**Background**

Chip factories keep 300 mm wafers in front-opening pods of 25. Lots have to be split, merged, put in a new order and identified without a person touching a wafer. We need a stand-alone wafer sorter with three load ports, sold at 40 a year. We build semiconductor equipment. We have our own sheet-metal, welding, machining and assembly shops, and suppliers of castings, extrusions, mouldings, formed plastics, rubber, ceramics, springs, circuit boards, coatings and catalogue drives.

**Goals**

- Move any wafer between any slots of three pods, and find its centre, notch and mark on the way: 150 wafers an hour.
- Touch wafers only on edge and back.
- Keep open wafers in filtered air falling at 0.3 to 0.5 m/s, at least 2.5 Pa over the room.
- If power fails, nothing drops and no wafer comes loose.

**Constraints**

- Ports to SEMI E15.1, E57 and E62: pitch 505 mm, load plane 900 ± 10 mm above the floor, docking stroke 70 mm. Docked wafers are centred 166 mm ahead of the port doors' face. The lowest slot is 44 mm over the load plane, and slots are 10 mm apart.
- A full pod weighs 9 kg. Each of its two door keys may need 1.7 N m.
- At most 1,300 mm deep, 2,100 mm wide and 2,500 mm high over everything, doors shut.
- At most 600 kg without pods. It is rolled into place, then levelled.
- One phase, 100 to 240 V, at most 10 A. House vacuum at −80 kPa through a 6 mm hose.
- Cleanroom at 20 to 24 °C.
- Operators set pods down by hand. Nobody may reach a moving port or the robot. The frame, and whatever keeps people out, takes 250 N from a person leaning on it.

The designer's answer:

**What the wafers and pods ask for**

The pods hold wafers from 944 to 1,184 mm above the floor. The robot comes in 4 mm under a wafer and lifts it 4 mm clear, so it needs 940 to 1,188 mm for the pods alone. The end ports are 1,010 mm apart. At 150 wafers an hour, each wafer has 24 s.

The outside loads are a 9 kg pod, 250 N from a person, and up to 600 kg on wheels that may not all touch the floor. If one wheel hangs free, two at opposite corners carry nearly all of it, up to 300 kg each.

**A short arm on a track**

A robot fixed behind the middle port would save the track. With its axis 382 mm behind the door face, its wrist must reach a point 308 mm ahead and 505 mm aside. That takes two links of at least 296 mm, and a driven wrist to enter the end pods straight. I choose two 160 mm links on a carriage with 1,040 mm of travel, 15 mm past each end port.

Belts with ratios of 60:30 and 20:40 teeth turn the elbow twice as far as the shoulder, and the wrist back by half of that. One motor therefore moves the hand in a straight line, over about 516 mm.

**Where the lift and the aligner go**

The aligner could stand at the end of the track. It would add at least a wafer's width, 300 mm, to a machine that is already 1,860 mm wide, and 2,160 mm is over the limit. I hang it on the mullion between two ports, above the doors, with its chuck at 1,345 mm. This raises the lift's stroke to 415 mm, covering wafer heights from 938 to 1,353 mm.

A lift of that stroke under the head would reach down to about 380 mm, through the deck and into the electrics. The column therefore stands behind the head, on the carriage. At its lowest the head clears the saddle by 7 mm.

**Holding a wafer in a 10 mm slot**

The blade is 2 mm alumina, 3.45 mm thick over its pads. When it enters 4 mm low, about 2.8 mm stay free beneath it and 2.9 mm above its pads. Taken as two strips 34 mm wide and 160 mm long, it bends 0.1 mm under a 128 g wafer. Aluminium would bend 0.5 mm.

Suction on the blade would let go with the vacuum, so I grip the edge. PEEK backstops lean over the rim, and a pusher presses through a spring with 3.4 N (4.5 mm × 0.75 N/mm). The track's peak push of 480 N on about 28 kg gives 17 m/s², or 2.2 N on the wafer. The grip's fine screw holds without power. Lift and door lifts run on ball screws, which can be driven backwards, so each has a spring brake.

**Opening the pods**

Each port is a bench-built unit on a 10 mm aluminium plate. Three pins locate the pod, a latch holds it, and a lead screw docks it. Two suction cups hold the pod's door while one slide turns both keys: 150 N shared between two levers, whose least arm is 30 mm, gives 2.25 N m each. I estimate 1.85 N m after friction.

The door draws back 55 mm and sinks 340 mm. The mapping sensor on its top then stands at 898 mm. The forearm passes over it with 12 mm to spare, even at the lift's bottom stop.

**Frame and skin at 40 a year**

The frame is welded S235 tube, mostly 40 × 40 × 3 mm. Bolted aluminium profile of that size has a similar section but a third of the stiffness. If one 1,496 mm track beam carried all 28 kg on hinged ends, steel would sag about 1 mm and aluminium about 3 mm. The welded ends and the 15 mm track bed reduce this, and the robot is taught at each port.

Welding pulls a frame out of true, so the track bed stands on eight hollow jack screws and each port's foot on two. Heavy bolts enter bars inside the tubes or, at the casters, welded pads; M4 screws are tapped into the 3 mm walls.

A caster under 300 kg, with its wheel turned outward, pushes up 105 mm outside the frame: 309 N m. That bends its bracket at about 110 MPa, where 6061-T6 bears 240, and its pad at 103 MPa just over the foot rail. The pad is 15 mm thick for this. At 10 mm it would stand at 231 MPa, and S235 yields at 235.

Most panels are 1.5 mm steel, lasered, folded where they need it and powder coated, which needs no tools of their own. Most robot and port parts are milled or turned from 6061 and stainless steel, with pocket corners rounded to suit the cutter. The three stage covers are thermoformed ABS, with 3° of draft so that they leave the tool. Motors, guides, screws, bearings, belts, fans, filter, sensors and switchgear are bought.

**Air from roof to floor**

Three fans under a low hood push 1,200 m³/h through a flat filter. Over its 0.74 m² of open face that is 0.45 m/s, and over the whole chamber, 1.01 m², it is 0.33 m/s. With 1,000 m³/h the air would slow to 0.27 m/s there. It leaves by the deck and then by 0.16 m² of floor slots, which alone hold back about 7 Pa. The track and the ports' drives lie below the wafers, in the outgoing air. A small blower draws air into the lift column and sends it down under the deck.

**Keeping people out**

Glazed guards stand at both ends of the shelf, with a light curtain between them. Its beams pass 11 mm ahead of the undocked stages. A hand at 2 m/s covers 200 mm while the ports stop in 0.1 s; the nearest nip is 369 mm behind the beams. The curtain stops only the ports, because the robot is enclosed. Opening a switched door or panel stops the robot too.

A 250 N push at the front of a guard, 480 mm out, asks 10 kN at its foot, where the lever is 12 mm. The two M8 screws beside each rib are preloaded to 11 kN apiece.

**Order of assembly**

Weld, drill and coat the frame. Fit the switchgear, level the track, and close the deck. Bolt in the ports from the front and fit their doors from inside. Add the aligner and lower in the robot. Then come shelf, panes and front panels; lamp, filter and hood; rear and end panels; casters, guards and controls. Cables and hoses go in along the way. Last, level, set the pins, teach and test.

**Check against the brief**

The model that follows is still without the second camera and the sliding screen asked for here. Both must be in it before release.

- **Ports:** met. Pitch is 505 mm, load plane 900 mm with adjustable feet and pins, and stroke 70 mm; docked wafers are centred 166 mm ahead of the doors' face.
- **Pod weight and keys:** the 9 kg pod puts 88 N on two size 15 carriages, which bear over 10 kN each, and would bend the 10 mm stage base at about 5 MPa even without its gussets; met. Key torque is to be tested, since 1.85 N m leaves only 9% over 1.7.
- **Any slot to any slot:** met by travel (1,040 mm for 1,010), lift and reach (320 mm of links for 308), with 1.6 mm of lift left under the lowest slot, or 0.6 mm with the pins set 1 mm low.
- **Centre, notch and mark:** a line sensor watches the rim turn on the aligner; to be tested. The camera looks up at the wafer's back, so a mark on the front is missed. A second camera, above the rim, must read those. The header leaves only 24 mm there and such a camera is 61 mm long, so its place, a mirror and its light are to be worked out.
- **Output:** to be tested. I estimate 20 s a wafer with aligning.
- **Contact:** met. Pads and pusher touch the edge region, and the chuck touches the back.
- **Air:** to be tested. 1,200 m³/h make 0.45 m/s at the filter's face and, over the chamber's 1.01 m², 0.33 m/s. Both means lie within 0.3 to 0.5 m/s; the speed from place to place and the pressure, about 7 Pa, are to be measured.
- **Power failure:** brakes and grip hold by design. Each vacuum valve is bistable and keeps its position without power, as one that opened on an empty port would drain the vacuum. If the house vacuum fails too, a non-return valve and a 0.5 l reservoir on the third port hold it. From −80 to −40 kPa, where the chuck still pulls with 40 N, the reservoir takes in 0.2 l of air: ten minutes at a leak of 20 cm³ a minute. After that a pod's door hangs on the pins and the turned keys, but a wafer on the aligner only lies on the chuck. How long both may fail is to be asked of the buyer, and the reservoir sized for it. A robot that met its bumper at 1 m/s would stop with 2 kN, which is 9 N on the wafer against a grip of 3.4 N. Its run-out on shorted motors is to be worked out, and the drives' supply buffered if it reaches that far. All this, and the leak above all, is to be tested.
- **Size:** 1,180 × 1,860 × 2,225 mm as drawn, within 1,300 × 2,100 × 2,500 mm. The sliding screen may add at most 120 mm of depth; to be checked once it is drawn.
- **Mass:** the estimate is 470 kg, but the pieces as drawn add up nearer 530 kg. Both are under 600; to be weighed with the screen. If one caster hangs free, two may carry 265 kg each, too much for casters of 250 kg. They are rated at 300 kg each, which is enough even for a machine of 600 kg, and their brackets and pads bear that load.
- **Supply:** to be tested. I estimate 685 W, which is 6.9 A at 100 V. The fans take 315 W of it, where 1,000 m³/h would need 180 W. Both power supplies at full output and the fans would take 1,035 W before losses, over 10 A; the test must show that the machine stays below that, or the motor supply's current must be limited. Vacuum enters by a 6 mm fitting.
- **Cleanroom temperature:** drives and electronics are chosen for 20 to 24 °C; to be tested in a long run.
- **Safety:** missed at one place. The undocked stages stand only 11 mm behind the beams, so a hand can touch the front of one before it stops. Beams 200 mm ahead would make the machine 1,369 mm deep, so a sliding screen must replace the curtain, locked shut whenever the ports can move; its room and its strength under 250 N are to be worked out. Until the screen is fitted, the nips stay out of reach only if the ports stop in 0.1 s, which is to be tested. So is the 250 N push, under which I expect a guard to move about 2 mm. The frame bears it: on the 858 mm rear mullion, only 20 mm deep, it makes 54 N m and about 30 MPa, and S235 yields at 235. Panes and panels are to be pushed too, and stiffened if they give way or touch a moving part.

Three weak spots remain. The turn axis sweeps only 110°, enough for ports and parking but not for a station at the rear. The lift has only 1.6 mm to spare at the bottom and about 4 mm at the top. The largest sheets do not fit a tumbler, so their edges must be brushed by hand.

design.py (build123d, millimetres) builds the pieces and their assembly, and ends with product, the parts list, where each made piece names the folder of its shop programs. Part 1 of 11:

FILE: design.py
"""300 mm wafer sorter with three load ports.

x = 0 is the face of the port doors, y = 0 the middle port, z = 0 the floor; "near" is the end at -y.
Each piece is drawn about the datum of its module: machine, port, carriage, head, link, hand or aligner.
A pair of numbers named _X, _Y or _Z is a span, from and to.
"""
from contextlib import contextmanager
from math import acos, atan2, ceil, copysign, cos, degrees, dist, pi, radians, sin, sqrt, tan
from typing import NamedTuple

from build123d import *


# ---------------------------------------------------------------- sizes: frame
TUBE, TUBE_WALL, TUBE_CORNER = 40, 3, 4.5
END = 788  # the frame's end faces
NEAR_Y, FAR_Y, LONG_Y = (-END, -END + TUBE), (END - TUBE, END), (-END + TUBE, END - TUBE)
REAR_X, MID_X, PORTAL_X, FRONT_X = (-658, -618), (-278, -238), (-106, -6), (290, 330)
REAR, WALL = REAR_X[0], PORTAL_X[1]  # the frame's rear face, and its port wall
WALL_RAIL_X, SILL_X = (WALL - TUBE, WALL), (WALL - 20, WALL)
REAR_BAY_X, FRONT_BAY_X = (REAR_X[1], PORTAL_X[0]), (WALL, FRONT_X[0])
STUB_END, STUB_SCREW_AT = 435, 418
BASE_Z, WAIST_Z, DECK_RAIL_Z, DECK_BEAM_Z, SHELF_ARM_Z, TOP_Z = (55, 95), (487, 567), (647, 727), (727, 767), (780, 820), (1625, 1665)
PORTAL_Z, PORT_RAIL_Z, SILL_Z, HEADER_Z = (31, 1860), (215, 255), (780, 880), (1370, 1410)
REAR_WAIST_Z, BAY_RAIL_Z = (527, WAIST_Z[1]), (BASE_Z[0], BASE_Z[0] + 80)
TRACK_BEAMS_AT, DECK_BEAM_AT = (-585, -305), -253
MULLION_WIDE = 60
CASTERS_AT, CASTER_OUT, FEET_AT = (-585, 231), 868, (-530, 176)
CASTER_PAD, CASTER_PAD_WIDE, CASTER_PLATE_Z, CASTER_BOSS_Z = 15, 66, (60, 188), (108, 150)
CASTER_WHEEL, CASTER_WIDE, CASTER_TRAIL, CASTER_HIGH = 62, 54, 25, 88
CASTER_SWIVELS = (-90, 45, 90, 45)
FOOT_THREAD, FOOT_BOSS = 16, 25
BAR_WIDE, BAR_THICK, BAR_END, PLUG_WELD = 25, 6, 20, 10  # the tapping bars inside the tubes
LEVELLER, LEVELLER_LONG, LEVEL_GAP = 14, 10, 2  # the hollow jack screws of track bed and port plates, and how far they stand out
PORT_RAIL_X = (WALL - LEVEL_GAP - TUBE, WALL - LEVEL_GAP)

# ---------------------------------------------------------------- sizes: skin
SHEET, BEND, SEAM = 1.5, 1.5, 1
SKIN = END + SHEET
SKIN_Y = (-SKIN, -END)
FRONT, TOE, BOTTOM, TOE_TOP, WAIST_SEAM, SHELF_LIP = 455, 346, 53, 113, 528, 772
SHELF_TOP, ROOF = SHELF_ARM_Z[1] + SHEET, TOP_Z[1]
FRONT_ROUND, SHELF_ROUND = 15, 20
FRONT_RETURN = 45  # the upper front panel's top flange
LOWER_FRONT_Z, UPPER_FRONT_Z = (TOE_TOP, WAIST_SEAM - 1), (WAIST_SEAM + 1, SHELF_LIP - 2)
STUBS_AT = (TOE_TOP + SHEET + TUBE / 2, LOWER_FRONT_Z[1] - SHEET - TUBE / 2)
PULLS_AT, PULL_HIGH, PULL = (-366, 366), 698, (140, 32)
WINDOW_X, WINDOW_Z, WINDOW_CORNER, WINDOW_TRIM, PANE = (-650, -140), (654, 1390), 10, 8, 6
OPENING_X, OPENING_Z = (-616, -165), (793, 1353)
CHANNEL_X, DECK_STEP = (-452, -384), (-504, 779)  # the track's channel, and the step beside it
RECESS_X, RECESS_Z, RECESS_FACE = (-543, -363), (143, 483), -700
PLUG_AT, PLUG, GROMMET_AT, GROMMET = (-594, 463), 52, (-38, 435), 50
RATING_PLATES_AT, RATING_PLATE = ((-600, 294), (-306, 289)), (98, 104)
FAN_LEAD_AT, HOOD_LEAD_AT = (-120, 703), (-135, 1686)
HOOD_PLUG_LEG = 16
FAN_LEAD, CLIP_HIGH, CLIPS_AT, UPRIGHT_LEAD = 5.7, 5, (838, 1040, 1340, 1635), 13
SPARE_HOLES_UPPER = ((-591, 1590), (-425, 1410), (-118, 813), (-493, 769), (-493, 724), (-223, 768), (-223, 722), (-238, 727))
SPARE_HOLES_LOWER, POST_HOLE, POST_HOLE_AT = ((340, 497), (340, 477)), 9, (-16, 1843)
REAR_WINDOW_Y, REAR_WINDOW_Z = (95, 495), (970, 1135)
REAR_DOOR_Y, REAR_DOOR_Z, REAR_DOOR_DEEP, REAR_DOOR_SWING = (-746, -22), (97, 525), 18, 120
REAR_DOORS_AT, HINGES_AT, HINGE_OUT, LOCK_AT = (0, 768), (170, 452), 5, (-712, 382)
HOOD_X, HOOD_TOP_X, HOOD_TOP, HOOD_END, HOOD_SHEET = (-580, -74), (-490, -164), 1732, 770, 2
HOOD_MID, HANDLES_AT, HANDLE_SPAN, HANDLE_HIGH = -327, (-718, 718), 120, 90
FAN_INLET, FAN_GUARD, FAN_PLATE, FAN_STRUTS, IMPELLER = 172, 182, 225, 180, 190
TUB_X, TUB_FLOOR, FILTER, FILTER_GASKET = (REAR_X[1], WALL_RAIL_X[0]), 1535, (545, 1470, 66), 3.5
FILTER_FOAM = 5  # the gasket before it is squeezed
CLAMP_SHEET, CLAMP_GAP = 3, 6  # the filter clamps, and their height over the filter
LAMP_SHIFT = 2  # either way in the slots of the chamber lamp's ears
GUARD_X, GUARD_Z, GUARD_OPEN_X, GUARD_OPEN_Z = (4, 404), (858, 1862), (61, 349), (906, 1814)
CURTAIN_LEAD_Z, CURTAIN_LEAD_AT = (GUARD_Z[0] + 9.5, GUARD_Z[1] - 9.5), (22, 739)
GUARD_FACE, GUARD_SHEET, GUARD_SEAL, GUARD_PANE, GUARD_LIP, GUARD_CAP, LIGHT_POST = -800, 3, 1, 5, 15, 50, (70, 50)
GUARD_NOTCH = (40, 5)  # in the sill of the outer frame
GUARD_PLATE, GUARD_BEND, GUARD_FOOT_AT, GUARD_PITCH, LIGHT_POST_WALL = 5, 8, -771, 440, 4
GUARD_FOOT_X, GUARD_FOOT_Y, GUARD_BOLTS_APART, GUARD_BAR_THICK, GUARD_BAR_SHORT = (WALL, GUARD_X[0]), (-END - 1, -END + 29), 32, 8, 9
CURTAIN, CURTAIN_FIELD, CURTAIN_SLIT, CURTAIN_EAR, CURTAIN_EARS_APART = (15, 32), 1020, 8, (20, 24, 7), 760
GUARD_RIB_Z = (GUARD_OPEN_Z[0] - 10.5, GUARD_OPEN_Z[0] - 10.5 + GUARD_PLATE)
UPRIGHT_X, UPRIGHT_OUT, UPRIGHT_Z = (-108, 2), 934, (515, 1658)
CONTROLS_AT, EMO_HIGH, STOP_HIGH, START_HIGH, USB_HIGH, PENDANT_HIGH = -892, 1352, 1248, 1070, 946, 884
UPRIGHT_PLUGS_AT, UPRIGHT_GLAND_AT = ((-49, 1102), (-49, 896)), (-60, -850)
TOWER_AT, TOWER_BRACKET_Z, POLE, POLE_WALL, POLE_TOP, TOWER, TOWER_BASE, TOWER_TIER = (63, -900), (1480, 1536), 18, 2, 1958, 40, 125, 35.5

# ---------------------------------------------------------------- sizes: load ports (SEMI E15.1, E57, E62)
PORT_PITCH, LOAD_PLANE, DOCKED, DOCK_STROKE = 505, 900, 166, 70
PORTS_AT = (-PORT_PITCH, 0, PORT_PITCH)
POD_AXIS = DOCKED + DOCK_STROKE
KINEMATIC_PINS_AT, KINEMATIC_PIN, KINEMATIC_HIGH = ((POD_AXIS - 80, -115), (POD_AXIS - 80, 115), (POD_AXIS + 120, 0)), 12, 13
KINEMATIC_SHANK, KINEMATIC_THREAD_Z, KINEMATIC_HOLE, KINEMATIC_HOLE_AT = 10, (-50, -29), 3, -16
DOOR_WIDE, DOOR_HIGH, DOOR_CORNER, DOOR_MID, DOOR_GAP = 365, 307, 14, LOAD_PLANE + 166.5, 2
DOOR_Z = (DOOR_MID - DOOR_HIGH / 2, DOOR_MID + DOOR_HIGH / 2)
KEYS_AT, KEY_STEM, KEY_HEAD, KEY_THICK = (-129, 129), 5, (13, 4), 3
DOOR_PINS_AT, DOOR_PIN, DOOR_PIN_PROUD, CUP = ((-70, LOAD_PLANE + 271.5), (70, LOAD_PLANE + 61.5)), 9, 11, 48
DOOR_SENSORS_AT = ((-80, DOOR_MID), (80, DOOR_MID), (148, 1152), (148, 1194))
WAFER, FIRST_SLOT, SLOT_PITCH = 300, LOAD_PLANE + 44, 10
PORT_PANE_Z, INDICATOR_HIGH, INDICATOR, LAMP_PITCH, LAMPS, LENS = (853, 1390), 1482, (384, 66), 42, 8, 5
POD_SENSOR_AT, DOCK_SENSOR_AT = (228, 1352), (213, 1194)
POD_LEADS_AT, HEADER_WAY_AT = ((-216, 1345), (216, 1345)), -205
STAGE_X, STAGE_WIDE, STAGE_SKIRT, STAGE_WALL, STAGE_DRAFT = (92, 450), 276, 825, 2, 3
STAGE_TOP = LOAD_PLANE - 1  # the heads of the cover's screws stay under the pod's base
LATCH_AT, COVER_POSTS_AT = 302, ((142, 0), (362, -70), (362, 70))
SEAT_SENSORS_AT = ((170, -55), (170, 55), (328, 36))  # under the pod's flat base: 22 or more beside the lines of its V grooves, which are 29 wide
PORT_WIDE, PORT_PLATE_X, PORT_PLATE_Z = 470, (WALL, 4), (220, 818)
PORT_BOLTS_APART, PORT_BOLTS_AT = 400, (sum(PORT_RAIL_Z) / 2, 798)
STAGE_BASE_X, STAGE_BASE_Z, GUSSETS_AT = (PORT_PLATE_X[1], 390), (810, 820), (-130, 130)
ADVANCE_X, ADVANCE_WIDE, ADVANCE_Z = (130, 380), 250, (848, 863)
SHELF_OPENINGS = (((104, 186), ADVANCE_WIDE + 4), ((104, 360), 208))  # under each stage
STANDOFF = STAGE_TOP - STAGE_WALL - ADVANCE_Z[1]
DOCK_RAILS_AT, DOCK_RAIL_X, DOCK_BLOCK_AT = (-80, 80), (120, 280), POD_AXIS
DOCK_SCREW_AT, DOCK_MOTOR_FACE, LUG_X = (-45, 767), 300, (268, 280)
DOOR_DEEP, DOOR_FACE, DOOR_RETRACT, DOOR_DROP = 35, 5, 55, 340
DROP_RAILS_AT, DROP_RAIL_Z, DROP_BLOCK_AT, DROP_SCREW_AT, DROP_MOTOR_FACE = (-60, 60), (280, 710), 665, (70, 45), 262
DOOR_CARRIAGE_Z, RETRACT_RAIL_X, RETRACT_BLOCK_AT, RETRACT_MOTOR_FACE = (688, 700), (36, 166), 130, 180
BEAM_X, BEAM_Z, BEAM_WIDE = (-DOOR_DEEP, 160), (728, 758), 40
ARM_X = (-DOOR_DEEP - 15, -DOOR_DEEP)  # it gives 0.3 under the 40 N that shut a pod
MOTOR_FOOT = 43  # from a lead screw's axis to the foot of its bracket
PIN_BOSS, BARB, DOOR_WAY_AT, STAGE_WAY_AT, PLATE_WAY_AT = 11, 4, (-22, -44), (135, -18), (-212, 520)  # the ways are holes for wires
KEY_THROW, KEY_SLIDE_HIGH, KEY_SLIDE_Y, KEY_SLIDE_WIDE, KEY_TABLE, KEY_TABLE_AT = 30, 1046, (-50, 82), 28, 40, -15  # KEY_THROW: half the rod's stroke, and the levers' least arm
KEY_MOTOR_ROOM, KEY_ROD_Z = (80, 24, 22), (1038.5, 1057.5)
KEY_LEVER, LEVER_Z = KEY_THROW / sin(radians(45)), (-25, -17.1)

# ---------------------------------------------------------------- sizes: track and column
ROBOT_AT, TRACK_HALF = 230, 520
BED_X, BED_Y, BED_Z, BED_PITCH = (-605, -285), (-745, 745), (687, 702), 420
TRACK_BEAM_TOP = BED_Z[0] - LEVEL_GAP
BED_VENT, BED_VENT_CORNER, BED_VENT_ROWS, BED_VENT_PITCH = (66, 200), 15, (-500, -388), 250
TRACK_RAILS_AT, TRACK_RAIL_Y, TRACK_BLOCKS_AT = (-560, -330), (-740, 620), (-160, 40)
CARRIAGE_X, CARRIAGE_Y, CARRIAGE_Z = (-585, -305), (-200, 80), (732, 747)
CHANNEL_MID = sum(CHANNEL_X) / 2
PINION_AT, PINION_PITCH, RACK_Y, RACK_WIDE, RACK_HIGH = -165, 36, (-725, 395), 16, 17
TRACK_MOTOR, TRACK_MOTOR_LONG, TRACK_MOTOR_FACE, TRACK_PINION_Z = 60, 145, 728, (2.5, 9, 25)  # gearbox and motor; the pinion's hub, teeth and tip, from the face
TRACK_MOUNT, TRACK_MOUNT_Z = (100, 70), (721, CARRIAGE_Z[0])
BUMPER, BUMPER_AT, BUMPER_NOTCH = 30, -500, 20  # it stops a runaway robot, 14 J, in 14 mm with 2 kN; 16 are free
DATUM_STRIP = (5, 2)  # the machined edge that a master rail or the rack is set against
SHAFT_KEY, SHAFT_KEY_TOP = 5, 9  # DIN 6885, on the gearbox's shaft
SADDLE_X, SADDLE_Y, SADDLE_Z = (-628, -343), (-252, 75), (773, 788)
MOTOR_COVER_X, MOTOR_COVER_Y, MOTOR_COVER_TOP = (-512, -345), (-235, -110), 868
TRACK_LEAD_AT, TRACK_LEAD_HIGH, ROBOT_CABLE = ((-478, -217), (-400, -217)), 54, 6.9
CHAIN_AT, CHAIN_LINK, CHAIN_HOLD, CHAIN_Z = -205, (34, 25), -118, (WAIST_Z[1] + SHEET, 706)  # CHAIN_HOLD: both ends at mid stroke
DRIVER_SHEET, DRIVER_FOOT_Y, DRIVER_END, CHAIN_CHEEK = 3, (-115, -65), -208, (36, 8)  # CHAIN_CHEEK: a bracket at the moving end, long and thick
RISER_AT, CABLE_CHANNEL_AT, CABLE_CHANNEL = (-432, -215), -475, (19, 11.5)
LIFT_CHAIN_AT, LIFT_CHAIN_LINK, LIFT_CHAIN_HOLDS, LIFT_CHAIN_BEND = 57, (10.7, 8), (1078, 1124), 1223
COLUMN_X, COLUMN_WIDE, COLUMN_TOP, COLUMN_WEB, COLUMN_LEG = (-626, -536), 140, 1504, 10, 6
COLUMN_IN_X, COLUMN_IN = (COLUMN_X[0] + COLUMN_WEB, COLUMN_X[1] - 2), COLUMN_WIDE / 2 - COLUMN_LEG
COLUMN_FOOT_Z, BEARING_BLOCK_Z, LIFT_MOTOR_PLATE_Z = (SADDLE_Z[1], 820), (1332, 1352), (1388, 1400)
LIFT_RAILS_AT, LIFT_RAIL_Z, LIFT_SCREW_AT, LIFT_RANGE, BALL_LEAD = (-32, 32), (828, 1328), -560, (-230, 185), 10
LIFT_SCREW_END = 6  # the coupling's seat; the bearing nut passes over it
BLOWER_AT, BLOWER, BLOWER_THICK, BLOWER_INLET, BLOWER_LEAD_AT = (-578, 856), 75, 25, 44, (-605, 884)  # on the column's far leg
BLOWER_SPOUT, BLOWER_WALL = 50, 2
EXHAUST_X, EXHAUST_Y, EXHAUST_Z, EXHAUST_MOUTH = (-610, CHANNEL_X[1] - 6), (SADDLE_Y[1], 142), (SADDLE_Z[0], 797), 740
EXHAUST_WALL, EXHAUST_RIM, EXHAUST_EAR_X, EXHAUST_EAR = 3, 7, (-526, -456), 14  # EXHAUST_RIM: the walls that take the lid's screws

# ---------------------------------------------------------------- sizes: head, links and hand (z = 0 on top of the head)
TURN_AXIS, HEAD_TOP = -382, 1112
SLIDE_MID = HEAD_TOP - 10
DRUM, HEAD_BACK, HEAD_DEEP, HEAD_BOX_X, HEAD_BOX_DEEP = 154, -150, 66, (-150, -34), 87
TURN_MOTOR_AT, TURN_MOTOR_FACE, TURN_MOTOR_LONG, TURN_MOTOR_FLOOR, TURN_BELT_Z, REACH_ACTUATOR_LONG = -115, -45, 68, 3, (-56.5, -50.5), 57
EAR_WAY_AT, TURN_LEAD_WAY, BOX_WAY_AT = (LIFT_CHAIN_AT, -22), -141.5, (-50, -75)  # holes for the head's wires
RING_BORE, RING_OUTER, RING_Z = 55, 120, (-22, -7)  # crossed roller ring
BELT_PITCH, BELT_LINE, BELT_BACK = 3, 0.38, 0.76  # the cords lie BELT_LINE outside the pulley's tips
BELT_GROOVE, GROOVE_SUNK = 1.8, 0.25  # a tooth gap's width, and its centre under the tips
TURN_TEETH, SHOULDER_TEETH, WRIST_TEETH = (16, 96), (60, 30), (20, 40)  # driver and follower
LINK, SHOULDER_ROUND, ELBOW_ROUND, LINK_WALL = 160, 40, 30, 7
UPPER_ARM_Z, FOREARM_Z, HAND_Z = (5, 26), (28, 46), (50, 70)
UPPER_BELT_Z, FOREARM_BELT_Z, FOREARM_FLOOR = (7, 13), (34, 40), 32
NECK_TOP, ELBOW_BEARINGS_AT, ELBOW_POST_TOP = 16.5, (6, 26), 41  # NECK_TOP: of the turret's pulley
IDLER, UPPER_IDLER_AT, FOREARM_IDLER_AT = 14, (100, 13), (70, -4.5)  # on the backs of the links' belts
IDLER_SHIFT, MOTOR_SHIFT = 3, 1  # either way in their slots, to tension the belts
WIRE_WAY, ELBOW_WAY_AT, WRIST_WAY_AT, TIE_PAD, TIE_PAD_TOP = 4, -22, -13, 13, 42  # for the grip motor's wires
HAND_REACH, HAND_X, HAND_WIDE, HAND_FLOOR = 240, (-30, 80), 72, 54  # HAND_REACH: from the wrist to the wafer's centre
BLADE, BLADE_WIDE, PAD_LEDGE, PAD_HIGH, TIP_PADS_AT, HEEL_PADS_AT = 2, 236, 0.4, 1.45, 42, 157  # pads: degrees round the wafer
PAD_LEAN, PAD_ROOT = 14, 0.1  # a backstop leans over the wafer by so many degrees, from so far outside its rim
PAD_X, PAD_WIDE, PAD_PLUG, PAD_GLUE = (-8, 4), 12, 11, 0.25  # the plug backs the ledge; PAD_GLUE: the gap round it in the blade
PAD_PLAY, PUSHER_TOE = 5, (4, 3)  # PUSHER_TOE: long and high; it passes under the next wafer in the pod
GRIP_STROKE, GRIP_BLOCK_AT, GRIP_RAIL_X, GRIP_SCREW_AT, GRIP_MOTOR_FACE = 6.5, 43, (26, 66), (-20, 62), 22
GRIP_CAGE_X, GRIP_CAGE_WIDE, GRIP_CAGE_WALL, GRIP_NUT, GRIP_GIVE = (30, 56), 14, 3, (6, 9, 7), 1.5  # GRIP_GIVE: the nut's travel against the spring
GRIP_SPRING_X = (GRIP_CAGE_X[0] + GRIP_CAGE_WALL + GRIP_NUT[0], GRIP_CAGE_X[1] - GRIP_CAGE_WALL)
GRIP_SPRING, GRIP_SPRING_WIRE, GRIP_SPRING_COILS, GRIP_SPRING_FREE = 5, 0.5, 8, 18.5  # 0.75 N/mm: 3.4 N as fitted, 4.1 when the nut has gone on by 1
HEADING, FOLD = 90, 130  # as parked: where the hand points, and the upper arm's angle from that line
FOLD_CARRY = 110
FOLD_POD = degrees(acos((DOCKED - TURN_AXIS - HAND_REACH) / (2 * LINK)))
HEADING_RANGE = (-18, 92)  # a carried wafer's rim stays 11 clear of the column
WAFER_PLANE = HEAD_TOP + HAND_FLOOR + BLADE + PAD_LEDGE

# ---------------------------------------------------------------- sizes: aligner and electrics
ALIGNER_AT, ALIGNER_Z, ALIGNER_WIDE, CHUCK, CHUCK_TOP = (-190, PORT_PITCH / 2), (1319, 1339), 48, 40, 1345
TIGHT = 0.02  # on the diameter of a press fit
SPINDLE_BEARINGS_AT = (ALIGNER_Z[1] - 10, ALIGNER_Z[1] - 5)  # the lower one rests on a shoulder
ALIGNER_MOTOR_AT, ALIGNER_TEETH, ALIGNER_BELT_Z = -99.5, (15, 30), (1321, 1327)
ALIGNER_LAP, LAP_PLAY = (6, 36, 3), 0.1  # the motor plate's tongue: long, wide and thick
MOUNTING_Y, MOUNTING_Z, MOUNTING_FACE = (-734, -34), (104, 518), MID_X[0] - 3
DIN_RAILS_AT, DIN_RAIL_Y, DIN_RAIL_FACE, DUCT_AT, DUCT_HIGH = (420, 235), (-684, -84), MOUNTING_FACE - 7.5, MOUNTING_FACE - 28, 310
TERMINALS_AT, SWITCH_LEADS_AT, CABLE_WINDOW, CABLE_WINDOW_Z, DRIVE_WAY = (-584, -384, -184), -237, 160, (140, 200), ((-360, -295), (70, 230))
TIE_HOLE, SMALL_TIE_HOLE, WIRE_HOLE, EAR_WAY, RAIL_WAY, DRIVE_WAY_CORNER = 4.5, 3.2, 6.6, 7.5, 18, 12
DUCT_X, DUCT_Z, DUCT_WALL, DUCT_LIP, DUCT_BEAD = (MOUNTING_FACE - 60, MOUNTING_FACE), (DUCT_HIGH - 20, DUCT_HIGH + 20), 2, 6, 0.4
TRAY_X, TRAY_LONG, TRAY_TOP, TRAY_LIP, TRAY_ENTRY = (MID_X[1], -100), 1420, BAY_RAIL_Z[1], 20, -222  # TRAY_ENTRY: each line's first tie
CABLE_BUSH, WIRE_BUSH = (9, 7.5, 8), (8, 6.5, 3)  # hole, bore, length
WIRE_CLIP = (3, 3.5)  # bore, and its height


# ---------------------------------------------------------------- features
ADD, CUT = Mode.ADD, Mode.SUBTRACT
ON_BASE, FROM_TOP = (Align.CENTER, Align.CENTER, Align.MIN), (Align.CENTER, Align.CENTER, Align.MAX)
WAYS = {"+X": (1, 0, 0), "-X": (-1, 0, 0), "+Y": (0, 1, 0), "-Y": (0, -1, 0), "+Z": (0, 0, 1), "-Z": (0, 0, -1)}


def mid(span):
    return (span[0] + span[1]) / 2


def size(span):
    return span[1] - span[0]


def about(middle, length):
    return middle - length / 2, middle + length / 2


def grown(span, by):
    return span[0] - by, span[1] + by


def grid(us, vs):
    return [(u, v) for u in us for v in vs]


def row(middle, pitch, count):
    return [middle + pitch * (k - (count - 1) / 2) for k in range(count)]


def circle(diameter, count, start=0, centre=(0, 0)):
    turns = [radians(start + 360 * k / count) for k in range(count)]
    return [(centre[0] + diameter / 2 * cos(a), centre[1] + diameter / 2 * sin(a)) for a in turns]


def square(pitch):
    return grid(about(0, pitch), about(0, pitch))


def across(axis, level):
    """The sketch plane square to an axis. Its two coordinates are y, z for X; x, z for Y; x, y for Z."""
    return {"X": Plane.YZ.offset(level), "Y": Plane.XZ.offset(-level), "Z": Plane.XY.offset(level)}[axis]


def seat(point, way="+Z", along=None):
    """A place whose z points the given way, and whose x lies along the other."""
    return Plane(point, WAYS[along or ("+Y" if way[1] == "X" else "+X")], WAYS[way]).location


def outline(corners):
    """A closed sketch through corners (u, v) or (u, v, radius)."""
    with BuildSketch(mode=Mode.PRIVATE) as sketch:
        Polygon(*[c[:2] for c in corners], align=None)
        for u, v, radius in (c for c in corners if len(c) == 3 and c[2]):
            fillet(sketch.vertices().sort_by_distance((u, v, 0))[0], radius)
    return sketch.sketch


def push(sketch, axis, span, mode=ADD):
    """Extrudes a flat sketch along an axis, over the span."""
    extrude(across(axis, span[0]) * sketch, amount=size(span), dir=WAYS["+" + axis], mode=mode)


def prism(axis, span, corners, mode=ADD):
    push(outline(corners), axis, span, mode)


def slab(axis, span, us, vs, corner=0, mode=ADD, at=((0, 0),)):
    """A rectangle with round corners, or a pattern of them, extruded along the axis."""
    with BuildSketch(mode=Mode.PRIVATE) as sketch:
        with Locations(*[(mid(us) + u, mid(vs) + v) for u, v in at]):
            RectangleRounded(size(us), size(vs), corner) if corner else Rectangle(size(us), size(vs))
    push(sketch.sketch, axis, span, mode)


def block(xs, ys, zs, mode=ADD):
    slab("Z", zs, xs, ys, 0, mode)


def boss(axis, span, diameter, at=((0, 0),), mode=ADD):
    with BuildSketch(mode=Mode.PRIVATE) as sketch:
        with Locations(*at):
            Circle(diameter / 2)
    push(sketch.sketch, axis, span, mode)


def bore(axis, span, diameter, at=((0, 0),)):
    boss(axis, span, diameter, at, CUT)


def hexagon(span, flats, mode=ADD):
    with BuildSketch(mode=Mode.PRIVATE) as sketch:
        RegularPolygon(flats / 2, 6, major_radius=False)
    push(sketch.sketch, "Z", span, mode)


def turned(corners, mode=ADD):
    """A section of corners (radius, z), revolved about z."""
    revolve(Plane.XZ * outline(corners), Axis.Z, mode=mode)


def tube(axis, span, us, vs):
    slab(axis, span, us, vs, TUBE_CORNER)
    slab(axis, span, grown(us, -TUBE_WALL), grown(vs, -TUBE_WALL), TUBE_CORNER - TUBE_WALL, CUT)


def folded(axis, span, path, thick=SHEET, bend=BEND):
    """Bent sheet: one face follows the path and the metal lies to its left. A third number is that bend's inside radius."""
    points = [Vector(*p[:2]) for p in path]
    runs = [(b - a).normalized() for a, b in zip(points, points[1:])]
    right, left = [], []
    for k, point in enumerate(points):
        before, after = runs[max(k - 1, 0)], runs[min(k, len(runs) - 1)]
        beside = point + Vector(-before.Y - after.Y, before.X + after.X) * (thick / (1 + before.dot(after)))
        inside, turn = path[k][2] if len(path[k]) == 3 else bend, before.cross(after).Z
        radii = (0, 0) if abs(turn) < 1e-6 else (inside + thick, inside) if turn > 0 else (inside, inside + thick)
        right.append((point.X, point.Y, radii[0]))
        left.append((beside.X, beside.Y, radii[1]))
    prism(axis, span, right + left[::-1])


def tangent(first, second):
    """Where a band leaves one wheel (x, y, radius) and meets the next."""
    (ax, ay, a), (bx, by, b) = first, second
    turn = atan2(by - ay, bx - ax) + acos((a - b) / dist((ax, ay), (bx, by)))
    return [(x + r * cos(turn), y + r * sin(turn)) for x, y, r in (first, second)]


def wrapped(span, wheels, mode=ADD):
    """All within a band that runs clockwise round these wheels; one of negative radius presses on its back."""
    runs = [tangent(a, b) for a, b in zip(wheels, [*wheels[1:], wheels[0]])]
    with BuildSketch(mode=Mode.PRIVATE) as sketch:
        with BuildLine():
            for run, following in zip(runs, [*runs[1:], runs[0]]):
                TangentArc(run[1], following[0], tangent=Line(*run) % 1)
        make_face()
    push(sketch.sketch, "Z", span, mode)


def lozenge(span, first, second, apart, mode=ADD):
    """Two circles of these radii on the x axis, joined by their tangents."""
    wrapped(span, [(0, 0, first), (apart, 0, second)], mode)


def tips(teeth):
    """The radius over the teeth of a timing pulley."""
    return teeth * BELT_PITCH / (2 * pi) - BELT_LINE


def grooves(span, teeth):
    """The round-bottomed tooth gaps of a timing pulley."""
    bore("Z", span, BELT_GROOVE, circle(2 * (tips(teeth) - GROOVE_SUNK), teeth))


def flanges(span, teeth):
    """They keep the belt on a timing pulley."""
    for level in ((span[0] - 1, span[0]), (span[1], span[1] + 1)):
        boss("Z", level, 2 * tips(teeth) + 4)


def belt(span, teeth, apart, idler_at=None):
    """The back of a timing belt round two pulleys and past an idler; its teeth are left off."""
    for out, mode in ((BELT_BACK, ADD), (0, CUT)):
        wheels = [(0, 0, tips(teeth[0]) + out), (apart, 0, tips(teeth[1]) + out)]
        if idler_at:
            wheels.insert(1 if idler_at[1] > 0 else 2, (*idler_at, out - BELT_BACK - IDLER / 2))
        wrapped(span, wheels, mode)


def slot(places, wide, shift, deep):
    """Slots that reach so far either way along their places' x; they go down by deep."""
    with BuildSketch(*[Plane(place) for place in places], mode=Mode.PRIVATE) as sketch:
        SlotCenterToCenter(2 * shift, wide)
    extrude(sketch.sketch, amount=-deep, mode=CUT)


def round_roots(piece, axis, spots, radius):
    """Rounds the inside corners that run along the axis at these places, as an end mill leaves them."""
    plane = across(axis, 0)
    edges = piece.edges().filter_by(Axis((0, 0, 0), WAYS["+" + axis]))
    fillet([e for e in edges if any(dist(tuple(plane.to_local_coords(e.center()))[:2], spot) < 0.1 for spot in spots)], radius)


def tie_holes(seats, deep, apart=11, diameter=TIE_HOLE):
    """Two holes for each cable tie; the cable runs along its seat's x."""
    with Locations(*[at * Pos(0, y, 0) for at in seats for y in about(0, apart)]):
        Cylinder(diameter / 2, deep, align=FROM_TOP, mode=CUT)


def drill_blind(at, diameter, deep):
    """A hole that ends in the drill's point."""
    with Locations(at * Pos(0, 0, -deep)):
        Cylinder(diameter / 2, deep, align=ON_BASE, mode=CUT)
        Cone(0, diameter / 2, 0.3 * diameter, align=FROM_TOP, mode=CUT)


def other_hand(part):
    with BuildPart() as piece:
        add(part)
        mirror(about=Plane.XZ, mode=Mode.REPLACE)
    return piece.part


# ---------------------------------------------------------------- screws and their holes
PITCH = {2: 0.4, 2.5: 0.45, 3: 0.5, 4: 0.7, 5: 0.8, 6: 1, 8: 1.25, 16: 2}
FINE_PITCH = {KINEMATIC_SHANK: 1, LEVELLER: 1}
CLEARANCE = {2: 2.4, 2.5: 2.9, 3: 3.4, 4: 4.5, 5: 5.5, 6: 6.6, 8: 9}
HEADS = {  # across, high, key
    "Cap": {2: (3.8, 2, 1.5), 2.5: (4.5, 2.5, 2), 3: (5.5, 3, 2.5), 4: (7, 4, 3), 5: (8.5, 5, 4), 6: (10, 6, 5), 8: (13, 8, 6)},
    "Button": {3: (5.7, 1.65, 2), 4: (7.6, 2.2, 2.5), 5: (9.5, 2.75, 3), 6: (10.5, 3.3, 4), 8: (14, 4.4, 5)},
    "Countersunk": {3: (6.72, 1.86, 2), 4: (8.96, 2.48, 2.5), 5: (11.2, 3.1, 3), 6: (13.44, 3.72, 4)},
    "Set": {3: (3, 0, 1.5), 4: (4, 0, 2), 5: (5, 0, 2.5)},
}
STANDARDS = {"Cap": "ISO4762", "Button": "ISO7380", "Countersunk": "ISO10642", "Set": "ISO4026"}
CLINCH_SHANK, CLINCH_BODY = 5.4, 7.9  # M4


class Screws(NamedTuple):
    """A pattern of like screws. grip: what they pass before their thread; sunk: the counterbore; nuts: the sheet that carries clinch nuts."""
    head: str
    d: float
    length: float
    grip: float
    sunk: float
    nuts: float
    places: tuple

    def at(self, *frames):
        return self._replace(places=tuple(frame * place for frame in frames for place in self.places))

    def far(self):
        """The same pattern at the other end of the machine."""
        planes = [Plane(place) for place in self.places]
        return self._replace(places=tuple(Plane((p.origin.X, -p.origin.Y, p.origin.Z), z_dir=(p.z_dir.X, -p.z_dir.Y, p.z_dir.Z)).location for p in planes))


def screws(head, d, length, way, level, spots, grip, sunk=0, nuts=0):
    """Screws whose heads look the given way and bear at that level."""
    return Screws(head, d, length, grip, sunk, nuts, tuple(seat(across(way[1], level).from_local_coords(spot), way) for spot in spots))


def clear(*patterns):
    """Clearance holes, with their counterbores and countersinks."""
    for s in patterns:
        wide, high, _ = HEADS[s.head][s.d]
        with Locations(*s.places):
            Cylinder(CLEARANCE[s.d] / 2, s.length, align=FROM_TOP, mode=CUT)
            if s.sunk:
                Cylinder((wide + (1 if s.d > 3 else 0.5)) / 2, s.sunk, align=ON_BASE, mode=CUT)
            if s.head == "Countersunk":
                Cone(s.d / 2, wide / 2, high, align=FROM_TOP, mode=CUT)


def clear_slots(s, shift):
    """Clearance slots, with their counterbores."""
    slot(s.places, CLEARANCE[s.d], shift, s.length)
    if s.sunk:
        slot(s.places, HEADS[s.head][s.d][0] + 1, shift, -s.sunk)


def tap(*patterns, past=3):
    """Tapped holes through a wall, or the holes for its clinch nuts."""
    for s in patterns:
        with Locations(*[place * Pos(0, 0, -s.grip) for place in s.places]):
            Cylinder((CLINCH_SHANK if s.nuts else s.d) / 2, s.length - s.grip + past, align=FROM_TOP, mode=CUT)


def tap_blind(*patterns, past=2, drill=3):
    """Blind tapped holes: the thread runs so many pitches past the screw, and the drill so many more."""
    for s in patterns:
        tap(s, past=past * PITCH[s.d])
        with Locations(*[place * Pos(0, 0, -s.length) for place in s.places]):
            Cylinder(round(s.d - PITCH[s.d], 1) / 2, (past + drill) * PITCH[s.d], align=FROM_TOP, mode=CUT)


def thread(male, d, start, end, pitch=None, at=(0, 0)):
    return {"male": male, "d": d, "pitch": pitch or PITCH[d], "from": [*at, start], "to": [*at, end]}


def tapped(*patterns, past=1):
    """The threads of a bought unit that these screws go into."""
    return [{"male": False, "d": s.d, "pitch": PITCH[s.d], "from": list((place * Pos(0, 0, -s.grip)).position), "to": list((place * Pos(0, 0, -s.length - past)).position)}
            for s in patterns for place in s.places]


# ---------------------------------------------------------------- catalogue sizes
class Guide(NamedTuple):
    """A profile rail guide: x runs along the rail, z = 0 is its bed."""
    rail_wide: float
    rail_high: float
    wide: float
    long: float
    high: float
    under: float
    holes: tuple  # of the block: along, across
    screw: float
    rail_screw_long: float
    rail_sunk: float
    pitch: float


GUIDE_7 = Guide(7, 4.8, 17, 23, 8, 1.5, (8, 12), 2, 6, 2.3, 15)
GUIDE_15 = Guide(15, 15, 34, 61, 28, 4.3, (26, 26), 4, 16, 5.3, 60)
GUIDE_20 = Guide(20, 17.5, 44, 77, 30, 4.6, (36, 32), 5, 20, 8.5, 60)
BEARINGS = {"608": (8, 22, 7), "688": (8, 16, 5), "6800": (10, 19, 5), "6804": (20, 32, 7)}
SEATS = {number: outside - 0.015 for number, (_, outside, _) in BEARINGS.items()}  # N7
JOURNALS = {number: inside + 0.006 for number, (inside, _, _) in BEARINGS.items()}  # k5


def rail_screws(guide, length):
    """The loads are light: every second or third hole takes a screw, and those between are capped flush."""
    grip = guide.rail_high - guide.rail_sunk
    holes = row(0, guide.pitch, int((length - guide.rail_wide) // guide.pitch) + 1)
    return screws("Cap", guide.screw, guide.rail_screw_long, "+Z", grip, grid(holes[::3 if len(holes) % 3 == 1 else 2] if len(holes) > 2 else holes, [0]), grip, guide.rail_sunk)


def block_screws(guide, length, grip, sunk=0):
    return screws("Cap", guide.screw, length, "+Z", guide.high + grip, grid(about(0, guide.holes[0]), about(0, guide.holes[1])), grip, sunk)


# ---------------------------------------------------------------- places and screw patterns: frame and skin
HERE = Location()
PORTS = [Pos(0, y, 0) for y in PORTS_AT]
TO_FAR_SKIN = Pos(0, END + SKIN, 0)
CASTER_SEATS = [Pos(x, side * END, 0) * Rot(0, 0, 90 + side * 90) for side in (-1, 1) for x in CASTERS_AT]  # -y points outward
FOOT_SEATS = [Pos(x, y, 0) for y in (mid(NEAR_Y), mid(FAR_Y)) for x in FEET_AT]
STUB_SEATS = [Pos(0, y, z) * Rot(turn, 0, 0) for y in (mid(NEAR_Y), mid(FAR_Y)) for z, turn in zip(STUBS_AT, (180, 0))]
GUARD_SEATS = [HERE, Pos(0, 0, 2 * mid(GUARD_Z)) * Rot(180, 0, 0)]
REAR_DOOR_SEATS = [Pos(0, y, 0) for y in REAR_DOORS_AT]
HINGE_SEATS = [Pos(REAR - HINGE_OUT, REAR_DOOR_Y[1] + 1, z) for z in HINGES_AT]
LOCK_SEAT = seat((REAR, *LOCK_AT), "-X")
DOOR_SWITCH_SEAT = Pos(REAR + REAR_DOOR_DEEP, REAR_DOOR_Y[0] + 80, REAR_WAIST_Z[0])
PANEL_SWITCH_IN, PANEL_SWITCH = 13.5, (20, 30, 20)  # from the panel to its interlock switch
PANEL_SWITCH_SEATS = [Pos(FRONT - SHEET - PANEL_SWITCH_IN, mid(NEAR_Y), SHELF_ARM_Z[0]) * Rot(0, 0, 180), *[Pos(REAR + PANEL_SWITCH_IN, y, DECK_BEAM_Z[0]) for y in (-215, 60)]]  # upper front, rear panels
PANEL_LEADS_AT = grid([-598], about(SWITCH_LEADS_AT, 72))  # where the rear switches' leads pass the bay's roof
FAN_SEATS = [Pos(HOOD_MID, y, HOOD_TOP - HOOD_SHEET) for y in PORTS_AT]
HANDLE_SEATS = [Pos(HOOD_MID, y, HOOD_TOP) for y in HANDLES_AT]
END_CLIP_SEATS = [seat((FAN_LEAD_AT[0], -SKIN, z), "-Y") for z in CLIPS_AT]
HOOD_SOCKET_SEAT = seat((HOOD_LEAD_AT[0], -HOOD_END, HOOD_LEAD_AT[1]), "-Y", "-Z")
HOOD_PLUG_SEAT = HOOD_SOCKET_SEAT * Rot(0, 0, 25)  # its cable leaves toward the top clip
TUB_SIDES = [HERE, Pos(2 * mid(TUB_X), 0, 0) * Rot(0, 0, 180)]
BAY_RAIL_SEATS = [HERE, Pos(0, 0, BAY_RAIL_Z[0] + WAIST_Z[1]) * Rot(180, 0, 0)]
EARTH_SEATS = [Pos(x, y, BASE_Z[0]) for x, y in ((-450, -620), (-400, -620), *grid([-580], [y - 95 for y in REAR_DOORS_AT]))]  # inlet, terminals, doors
DOOR_EARTH_SEAT, HOOD_EARTH_SEAT = seat((REAR + SHEET, -70, 135), "+X", "+Z"), seat((HOOD_TOP_X[1] - 55, -320, HOOD_TOP - HOOD_SHEET), "-Z", "-Y")
POST_TIES = [[seat((PORTAL_X[0] + 20, y, z), way, "+Z") for z in row(460, 137, 5)] for y, way in zip(LONG_Y, ("+Y", "-Y"))]
FAN_LEAD_TIES = [seat((x, LONG_Y[0], z), "+Y", "+Z") for x, z in ((mid(MID_X), 270), (mid(MID_X), 410), (FAN_LEAD_AT[0] - 75, mid(WAIST_Z)))]
PORT_RAIL_TIES = [seat((PORT_RAIL_X[0], y, mid(PORT_RAIL_Z)), "-X", "+Z") for y in (-655, ALIGNER_AT[1])]  # the upright's lead, the aligner's
MULLION_TIES = [seat((SILL_X[0], ALIGNER_AT[1], z), "-X", "+Z") for z in (mid(SILL_Z), 950, 1060, 1170)]
ROOF_TIES = {x: [seat((x, y, WAIST_Z[1]), "-Z", "+Y") for y in spots] for x, spots in ((-570, (-560, -445, -330, -10, -150)), (-545, row(-42, 130, 7)))}
SWITCH_TIES = [[seat((x, y, WAIST_Z[1]), "-Z") for x in (-510, -390)] for y in about(SWITCH_LEADS_AT, 24)]  # the door switches' leads
MAINS_TIE = seat((-365, -612, WAIST_Z[1]), "-Z")
RISER_TIES = [[seat((MOUNTING_FACE, MOUNTING_Y[0] + y, z), "-X", "+Z") for z in spots] for y, spots in ((12, (275, 420)), (34, (265, 385)))]  # to the aligner's motor, to the head
TROUGH_X = (mid(DRIVE_WAY[0]), CHAIN_AT)  # the robot's cables turn round into the chain
TROUGH_TURN = [Pos(mid(TROUGH_X), CHAIN_HOLD, CHAIN_Z[0]) * Rot(0, 0, turn) * Pos(0, -size(TROUGH_X) / 2, 0) for turn in row(0, 45, 5)]
TROUGH_TIES = [seat((TROUGH_X[0], 10, CHAIN_Z[0]), "+Z", "+Y"), TROUGH_TURN[0], *TROUGH_TURN[3:]]
BRIDGE_TIE = seat((MOUNTING_FACE, MOUNTING_Y[1] - 10, DUCT_HIGH), "-X", "+Y")  # between the two ducts
PRESSURE_TAP_SEAT, ROOM_TAP_SEAT = Pos(-345, 640, CHAIN_Z[0]), seat((-300, 722, BASE_Z[0] - SHEET), "-Z")
DUCT_SLOTS = row(mid(DIN_RAIL_Y), 25, 23)
# The lines in the cable tray: the y at which each leaves the bay, the x of its lane, and its ties along that lane.
TRAY_LINES = {
    "Fan": (-639, -182, [-690]),
    "Vacuum": (-570, None, []),
    "Near light curtain": (-392, -170, [-440, -550, -680]),
    "Upright": (-346, -145, [-425, -540]),
    "Port 1 feed": (-229, -118, [-300, -410, -520, -630]),
    "Port 2 feed": (-184, None, []),
    "Port 3 feed": (-139, -118, [-70, 65, 200]),
    "Aligner motor": (5, -170, [55, 165]),
    "Aligner": (219, None, []),
    "Far light curtain": (254, -170, [305, 430, 555, 680]),
}
TRAY_TIES = {line: [Pos(TRAY_ENTRY, y, TRAY_TOP), *[seat((lane, v, TRAY_TOP), "+Z", "+Y") for v in spots]] for line, (y, lane, spots) in TRAY_LINES.items()}
FILTER_TOP = TUB_FLOOR + SHEET + FILTER_GASKET + FILTER[2]


def end_screws(spots):
    return screws("Button", 4, 8, "-Y", -SKIN, spots, SHEET)


CHAMBER_PANEL_SCREWS = end_screws([*grid([-630], (1642, 1517, 1497)), (-122, 547), *grid((-309, -262), (536, 556))])
DECK_RAIL_SCREWS = end_screws(grid((-473, -392), [713]))
CABINET_PANEL_SCREWS = end_screws([*grid([mid(MID_X)], (mid(BASE_Z), 213, 355, 498)), *grid([mid(REAR_X)], (mid(BASE_Z), 152)), (-447, mid(BASE_Z))])
SHELF_PANEL_SCREWS = end_screws([*grid((267, mid(FRONT_X)), (536, 556)), (416, 790)])
TOE_PANEL_SCREWS = end_screws([*grid([mid(FRONT_X)], (mid(BASE_Z), 213, 355, 498)), *grid([120], (mid(BASE_Z), 498))])
POST_COVER_SCREWS = end_screws([(-69, 46), *grid((-84, -28), [1850])])
WINDOW_POST_SCREWS = screws("Button", 4, 12, "-Y", -SKIN - PANE, grid([-636], row(1028, 200, 3)), PANE + SHEET)
WINDOW_SCREWS = screws("Button", 4, 12, "-Y", -SKIN - PANE, [*grid(row(-394, 215, 3), [1370]), *grid([-155], row(1028, 200, 3))], PANE, nuts=SHEET)
WINDOW_SILL_SCREWS = screws("Button", 4, 12, "-Y", -SKIN - PANE, grid((-499, -155), [679]), PANE + SHEET)
RECESS_SCREWS = screws("Button", 4, 8, "-Y", -SKIN, [(-603, 231), (-447, 104)], SHEET, nuts=SHEET)
STUD_FLANGE, RECESS_STUDS_AT = 7.5, [(RECESS_X[0] - 16, 410), *grid([RECESS_X[1] + 16], grown(RECESS_Z, -30))]  # on the back of the end panel
UPPER_FRONT_SCREWS = screws("Button", 4, 8, "-Y", -SKIN, [(416, 760)], SHEET, nuts=SHEET)
STUB_SCREW = screws("Cap", 4, 8, "+Z", TUBE / 2 + SHEET, [(STUB_SCREW_AT, 0)], SHEET)  # the upper heads locate the upper front panel
CASTER_SCREWS = screws("Button", 8, 20, "-Y", -SHEET - 8, grid(about(0, 40), (mid(BASE_Z), 172)), 8 + SHEET)
MOUNTING_SCREWS = screws("Button", 4, 8, "-X", MOUNTING_FACE, grid(grown(MOUNTING_Y, -30), grown(MOUNTING_Z, -16)), MID_X[0] - MOUNTING_FACE)
DIN_RAIL_SCREWS = screws("Button", 4, 6, "-X", MOUNTING_FACE - 1, grid(grown(DIN_RAIL_Y, -12), [0]), 1)
DIN_MIDDLE_SCREW = screws("Button", 4, 6, "-X", MOUNTING_FACE - 1, [(mid(DIN_RAIL_Y), 0)], 1)  # in the upper rails, which carry the heavy units
DUCT_SCREWS = screws("Button", 4, 6, "-X", MOUNTING_FACE - 2, grid(grown(DIN_RAIL_Y, -60), [DUCT_HIGH]), 2)
PLATE_SCREWS = [DIN_RAIL_SCREWS.at(*[Pos(0, 0, z) for z in DIN_RAILS_AT]), DIN_MIDDLE_SCREW.at(Pos(0, 0, DIN_RAILS_AT[0])), DUCT_SCREWS]
REAR_PANEL_SCREWS = screws("Button", 4, 8, "-X", REAR - SHEET, [*grid((mid(NEAR_Y), -11), (900, 1300)), *grid((-680, -100), (mid(REAR_WAIST_Z), mid(TOP_Z)))], SHEET)
REAR_WINDOW_SCREWS = screws("Button", 4, 8, "-X", REAR - SHEET - 3, grid(grown(REAR_WINDOW_Y, 10), grown(REAR_WINDOW_Z, 10)), 3, nuts=SHEET)
HINGE_POST_SCREWS = screws("Countersunk", 4, 10, "-X", HINGE_OUT - 4, grid([19], about(0, 30)), 4)
CAM_SCREW = screws("Button", 4, 8, "-Z", -TUBE - 3, [(0, 0)], 0)
DOOR_SWITCH_SCREWS = screws("Cap", 4, 25, "-Z", -20, grid([10], about(0, 36)), 20)
PANEL_SWITCH_SCREWS = screws("Cap", 4, 25, "-Z", -PANEL_SWITCH[2], grid([13], about(0, 20)), PANEL_SWITCH[2])
SHELF_SCREWS = screws("Button", 4, 8, "+X", WALL + SHEET, grid(row(0, 480, 4), [838]), SHEET)
SHELF_END_SCREWS = screws("Button", 4, 8, "+Z", SHELF_TOP, grid((60, 390), [mid(NEAR_Y)]), SHEET)
PANE_SCREWS = screws("Countersunk", 4, 12, "+X", 0, grid(about(0, 380), (866, 1380)), PANE)
FASCIA_SCREWS = screws("Button", 4, 8, "+X", WALL + SHEET, grid(row(0, 725, 3), (1401, mid(TOP_Z))), SHEET)
INDICATOR_SPOTS = grid(about(0, 364), about(INDICATOR_HIGH, 46))
BEZEL_SCREWS = screws("Button", 3, 12, "-X", WALL - LENS - 1.6, INDICATOR_SPOTS, 1.6 + LENS + SHEET)
POD_SENSOR_SCREWS = screws("Cap", 2.5, 10, "+X", 4.5, grid([0], about(0, 20)), 4.5, 20)
DOCK_SENSOR_SCREWS = screws("Cap", 2.5, 10, "+X", 4.5, grid(about(DOCK_SENSOR_AT[0], 16), [DOCK_SENSOR_AT[1]]), 4.5, 6)
HOOD_SCREWS = screws("Button", 4, 8, "+Z", ROOF + HOOD_SHEET, grid((mid(REAR_X), mid(WALL_RAIL_X)), row(0, 660, 3)), HOOD_SHEET)
FAN_SCREWS = screws("Button", 4, 10, "+Z", HOOD_SHEET + 2, square(140), HOOD_SHEET + 2)
HANDLE_SCREWS = screws("Button", 5, 12, "-Z", -HOOD_SHEET, grid(about(0, HANDLE_SPAN), [0]), HOOD_SHEET)

TUB_SCREWS = screws("Button", 4, 8, "+X", TUB_X[0] + SHEET, grid(about(0, 1360), [mid(TOP_Z)]), SHEET)
FILTER_CLAMP_SCREWS = screws("Button", 4, 10, "+X", TUB_X[0] + SHEET + CLAMP_SHEET, grid(row(0, 440, 3), [TOP_Z[0] + 12]), SHEET + CLAMP_SHEET)
FILTER_JACKS = screws("Set", 5, 16, "+Z", FILTER_TOP + 16, grid([mid(TUB_X) - FILTER[0] / 2 + 7.5], row(0, 370, 4)), 16 - CLAMP_GAP - CLAMP_SHEET)
LAMP_SCREWS = screws("Cap", 4, 10, "-X", WALL_RAIL_X[0] - 4, grid(about(-260, 780), [mid(HEADER_Z)]), 4)
GUARD_RIBS_AT = (mid(GUARD_RIB_Z), 2 * mid(GUARD_Z) - mid(GUARD_RIB_Z))
GUARD_POST_SCREWS = screws("Button", 8, 30, "+X", GUARD_FOOT_X[1] + GUARD_PLATE, grid([GUARD_FOOT_AT], [mid(GUARD_Z), *[z for rib in GUARD_RIBS_AT for z in about(rib, GUARD_BOLTS_APART)]]),
                           size(GUARD_FOOT_X) + GUARD_PLATE + TUBE_WALL)
GUARD_STACK = 2 * GUARD_SEAL + GUARD_PANE + GUARD_SHEET
GUARD_SCREWS = screws("Button", 5, 16, "-Y", GUARD_FACE - GUARD_STACK, grid(grown(GUARD_OPEN_X, -10), grown(GUARD_Z, -24)), GUARD_STACK)
LIGHT_POST_SCREWS = screws("Button", 4, 10, "+Y", GUARD_FACE + GUARD_PLATE, grid([GUARD_X[1] + 13], row(mid(GUARD_Z), GUARD_PITCH, 3)), GUARD_PLATE)
# The beams pass 11 ahead of the undocked stage covers. The field has no blind end, and begins 11.5 over the shelf: ISO 13857 asks 120 behind
# such a slot, ISO 13855 asks 200 behind beams that see 14 when the ports stop in 0.1 s, and the nearest nip lies 369 behind.
CURTAIN_AT, CURTAIN_TOP = GUARD_X[1] + LIGHT_POST[0] - 13, GUARD_Z[1] - 9
CURTAIN_X, CURTAIN_Z = about(CURTAIN_AT, CURTAIN[0]), (CURTAIN_TOP - CURTAIN_FIELD, CURTAIN_TOP)
CURTAIN_EARS_AT = grid([CURTAIN_X[0] - CURTAIN_EAR[0] / 2], about(mid(GUARD_Z), CURTAIN_EARS_APART))
CURTAIN_SCREWS = screws("Countersunk", 4, 10, "+Y", GUARD_FACE, CURTAIN_EARS_AT, LIGHT_POST_WALL)
CURTAIN_DROP = 2 * (mid(GUARD_Z) - mid(CURTAIN_Z))  # the far unit is turned over with its guard, and hangs by the other hole of each ear
CURTAIN_SEATS, CURTAIN_HOLES = [HERE, Pos(0, 0, -CURTAIN_DROP) * GUARD_SEATS[1]], CURTAIN_SCREWS.at(HERE, Pos(0, 0, -CURTAIN_DROP))
UPRIGHT_SCREWS = screws("Button", 4, 8, "-Y", -SKIN - SHEET, grid([mid(PORTAL_X)], row(mid(UPRIGHT_Z), 510, 3)), 2 * SHEET)
UPRIGHT_COVER_SCREWS = screws("Button", 4, 8, "-X", UPRIGHT_X[0], grid([18 - UPRIGHT_OUT], row(mid(UPRIGHT_Z), 510, 3)), SHEET, nuts=SHEET)
TOWER_BRACKET_SCREWS = screws("Button", 5, 12, "-X", UPRIGHT_X[1] - SHEET, grid([TOWER_AT[1]], grown(TOWER_BRACKET_Z, -9)), SHEET)
POLE_SCREW = screws("Set", 5, 8, "+X", TOWER_AT[0] + POLE / 2 + 8, [(TOWER_AT[1], TOWER_BRACKET_Z[1] - 10)], -3)
TOWER_SCREW = screws("Set", 5, 8, "-X", -POLE / 2 - 8, [(0, 10)], -4)

# The connector panel: piece, thread, and where each copy sits.
CONNECTORS = {
    "Isolator": (22, [(-452, 438)]),
    "Fuse holder": (16, [(-405, 345)]),
    "Interlock socket": (22, [(-494, 311), (-453, 212)]),
    "Signal socket": (16, [*grid((-495, -412), (276, 249)), (-412, 212), (-412, 177)]),
    "Sensor socket": (8, [*grid((-465, -440), (272, 246)), (-495, 212)]),
    "Vacuum inlet": (12, [(-495, 184)]),
    "Earth post": (8, [(-493, 396), (-523, 317), (-386, 317)]),
}
# Those that snap in have a cut-out in place of the thread.
SNAP_SOCKETS = {"Mains inlet": ((32.5, 24.6), [(-449, 356)]), "Network socket": ((20, 17), [(-411, 304)]), "Handoff socket": ((32, 11), [(-454, 177)])}
PANEL_SPOTS = {piece: spots for piece, (_, spots) in {**CONNECTORS, **SNAP_SOCKETS}.items()}
CONTROLS = {"Emergency off": (22, EMO_HIGH), "Stop button": (22, STOP_HIGH), "Start button": (16, START_HIGH), "Service socket": (12, USB_HIGH), "Signal socket": (16, PENDANT_HIGH)}
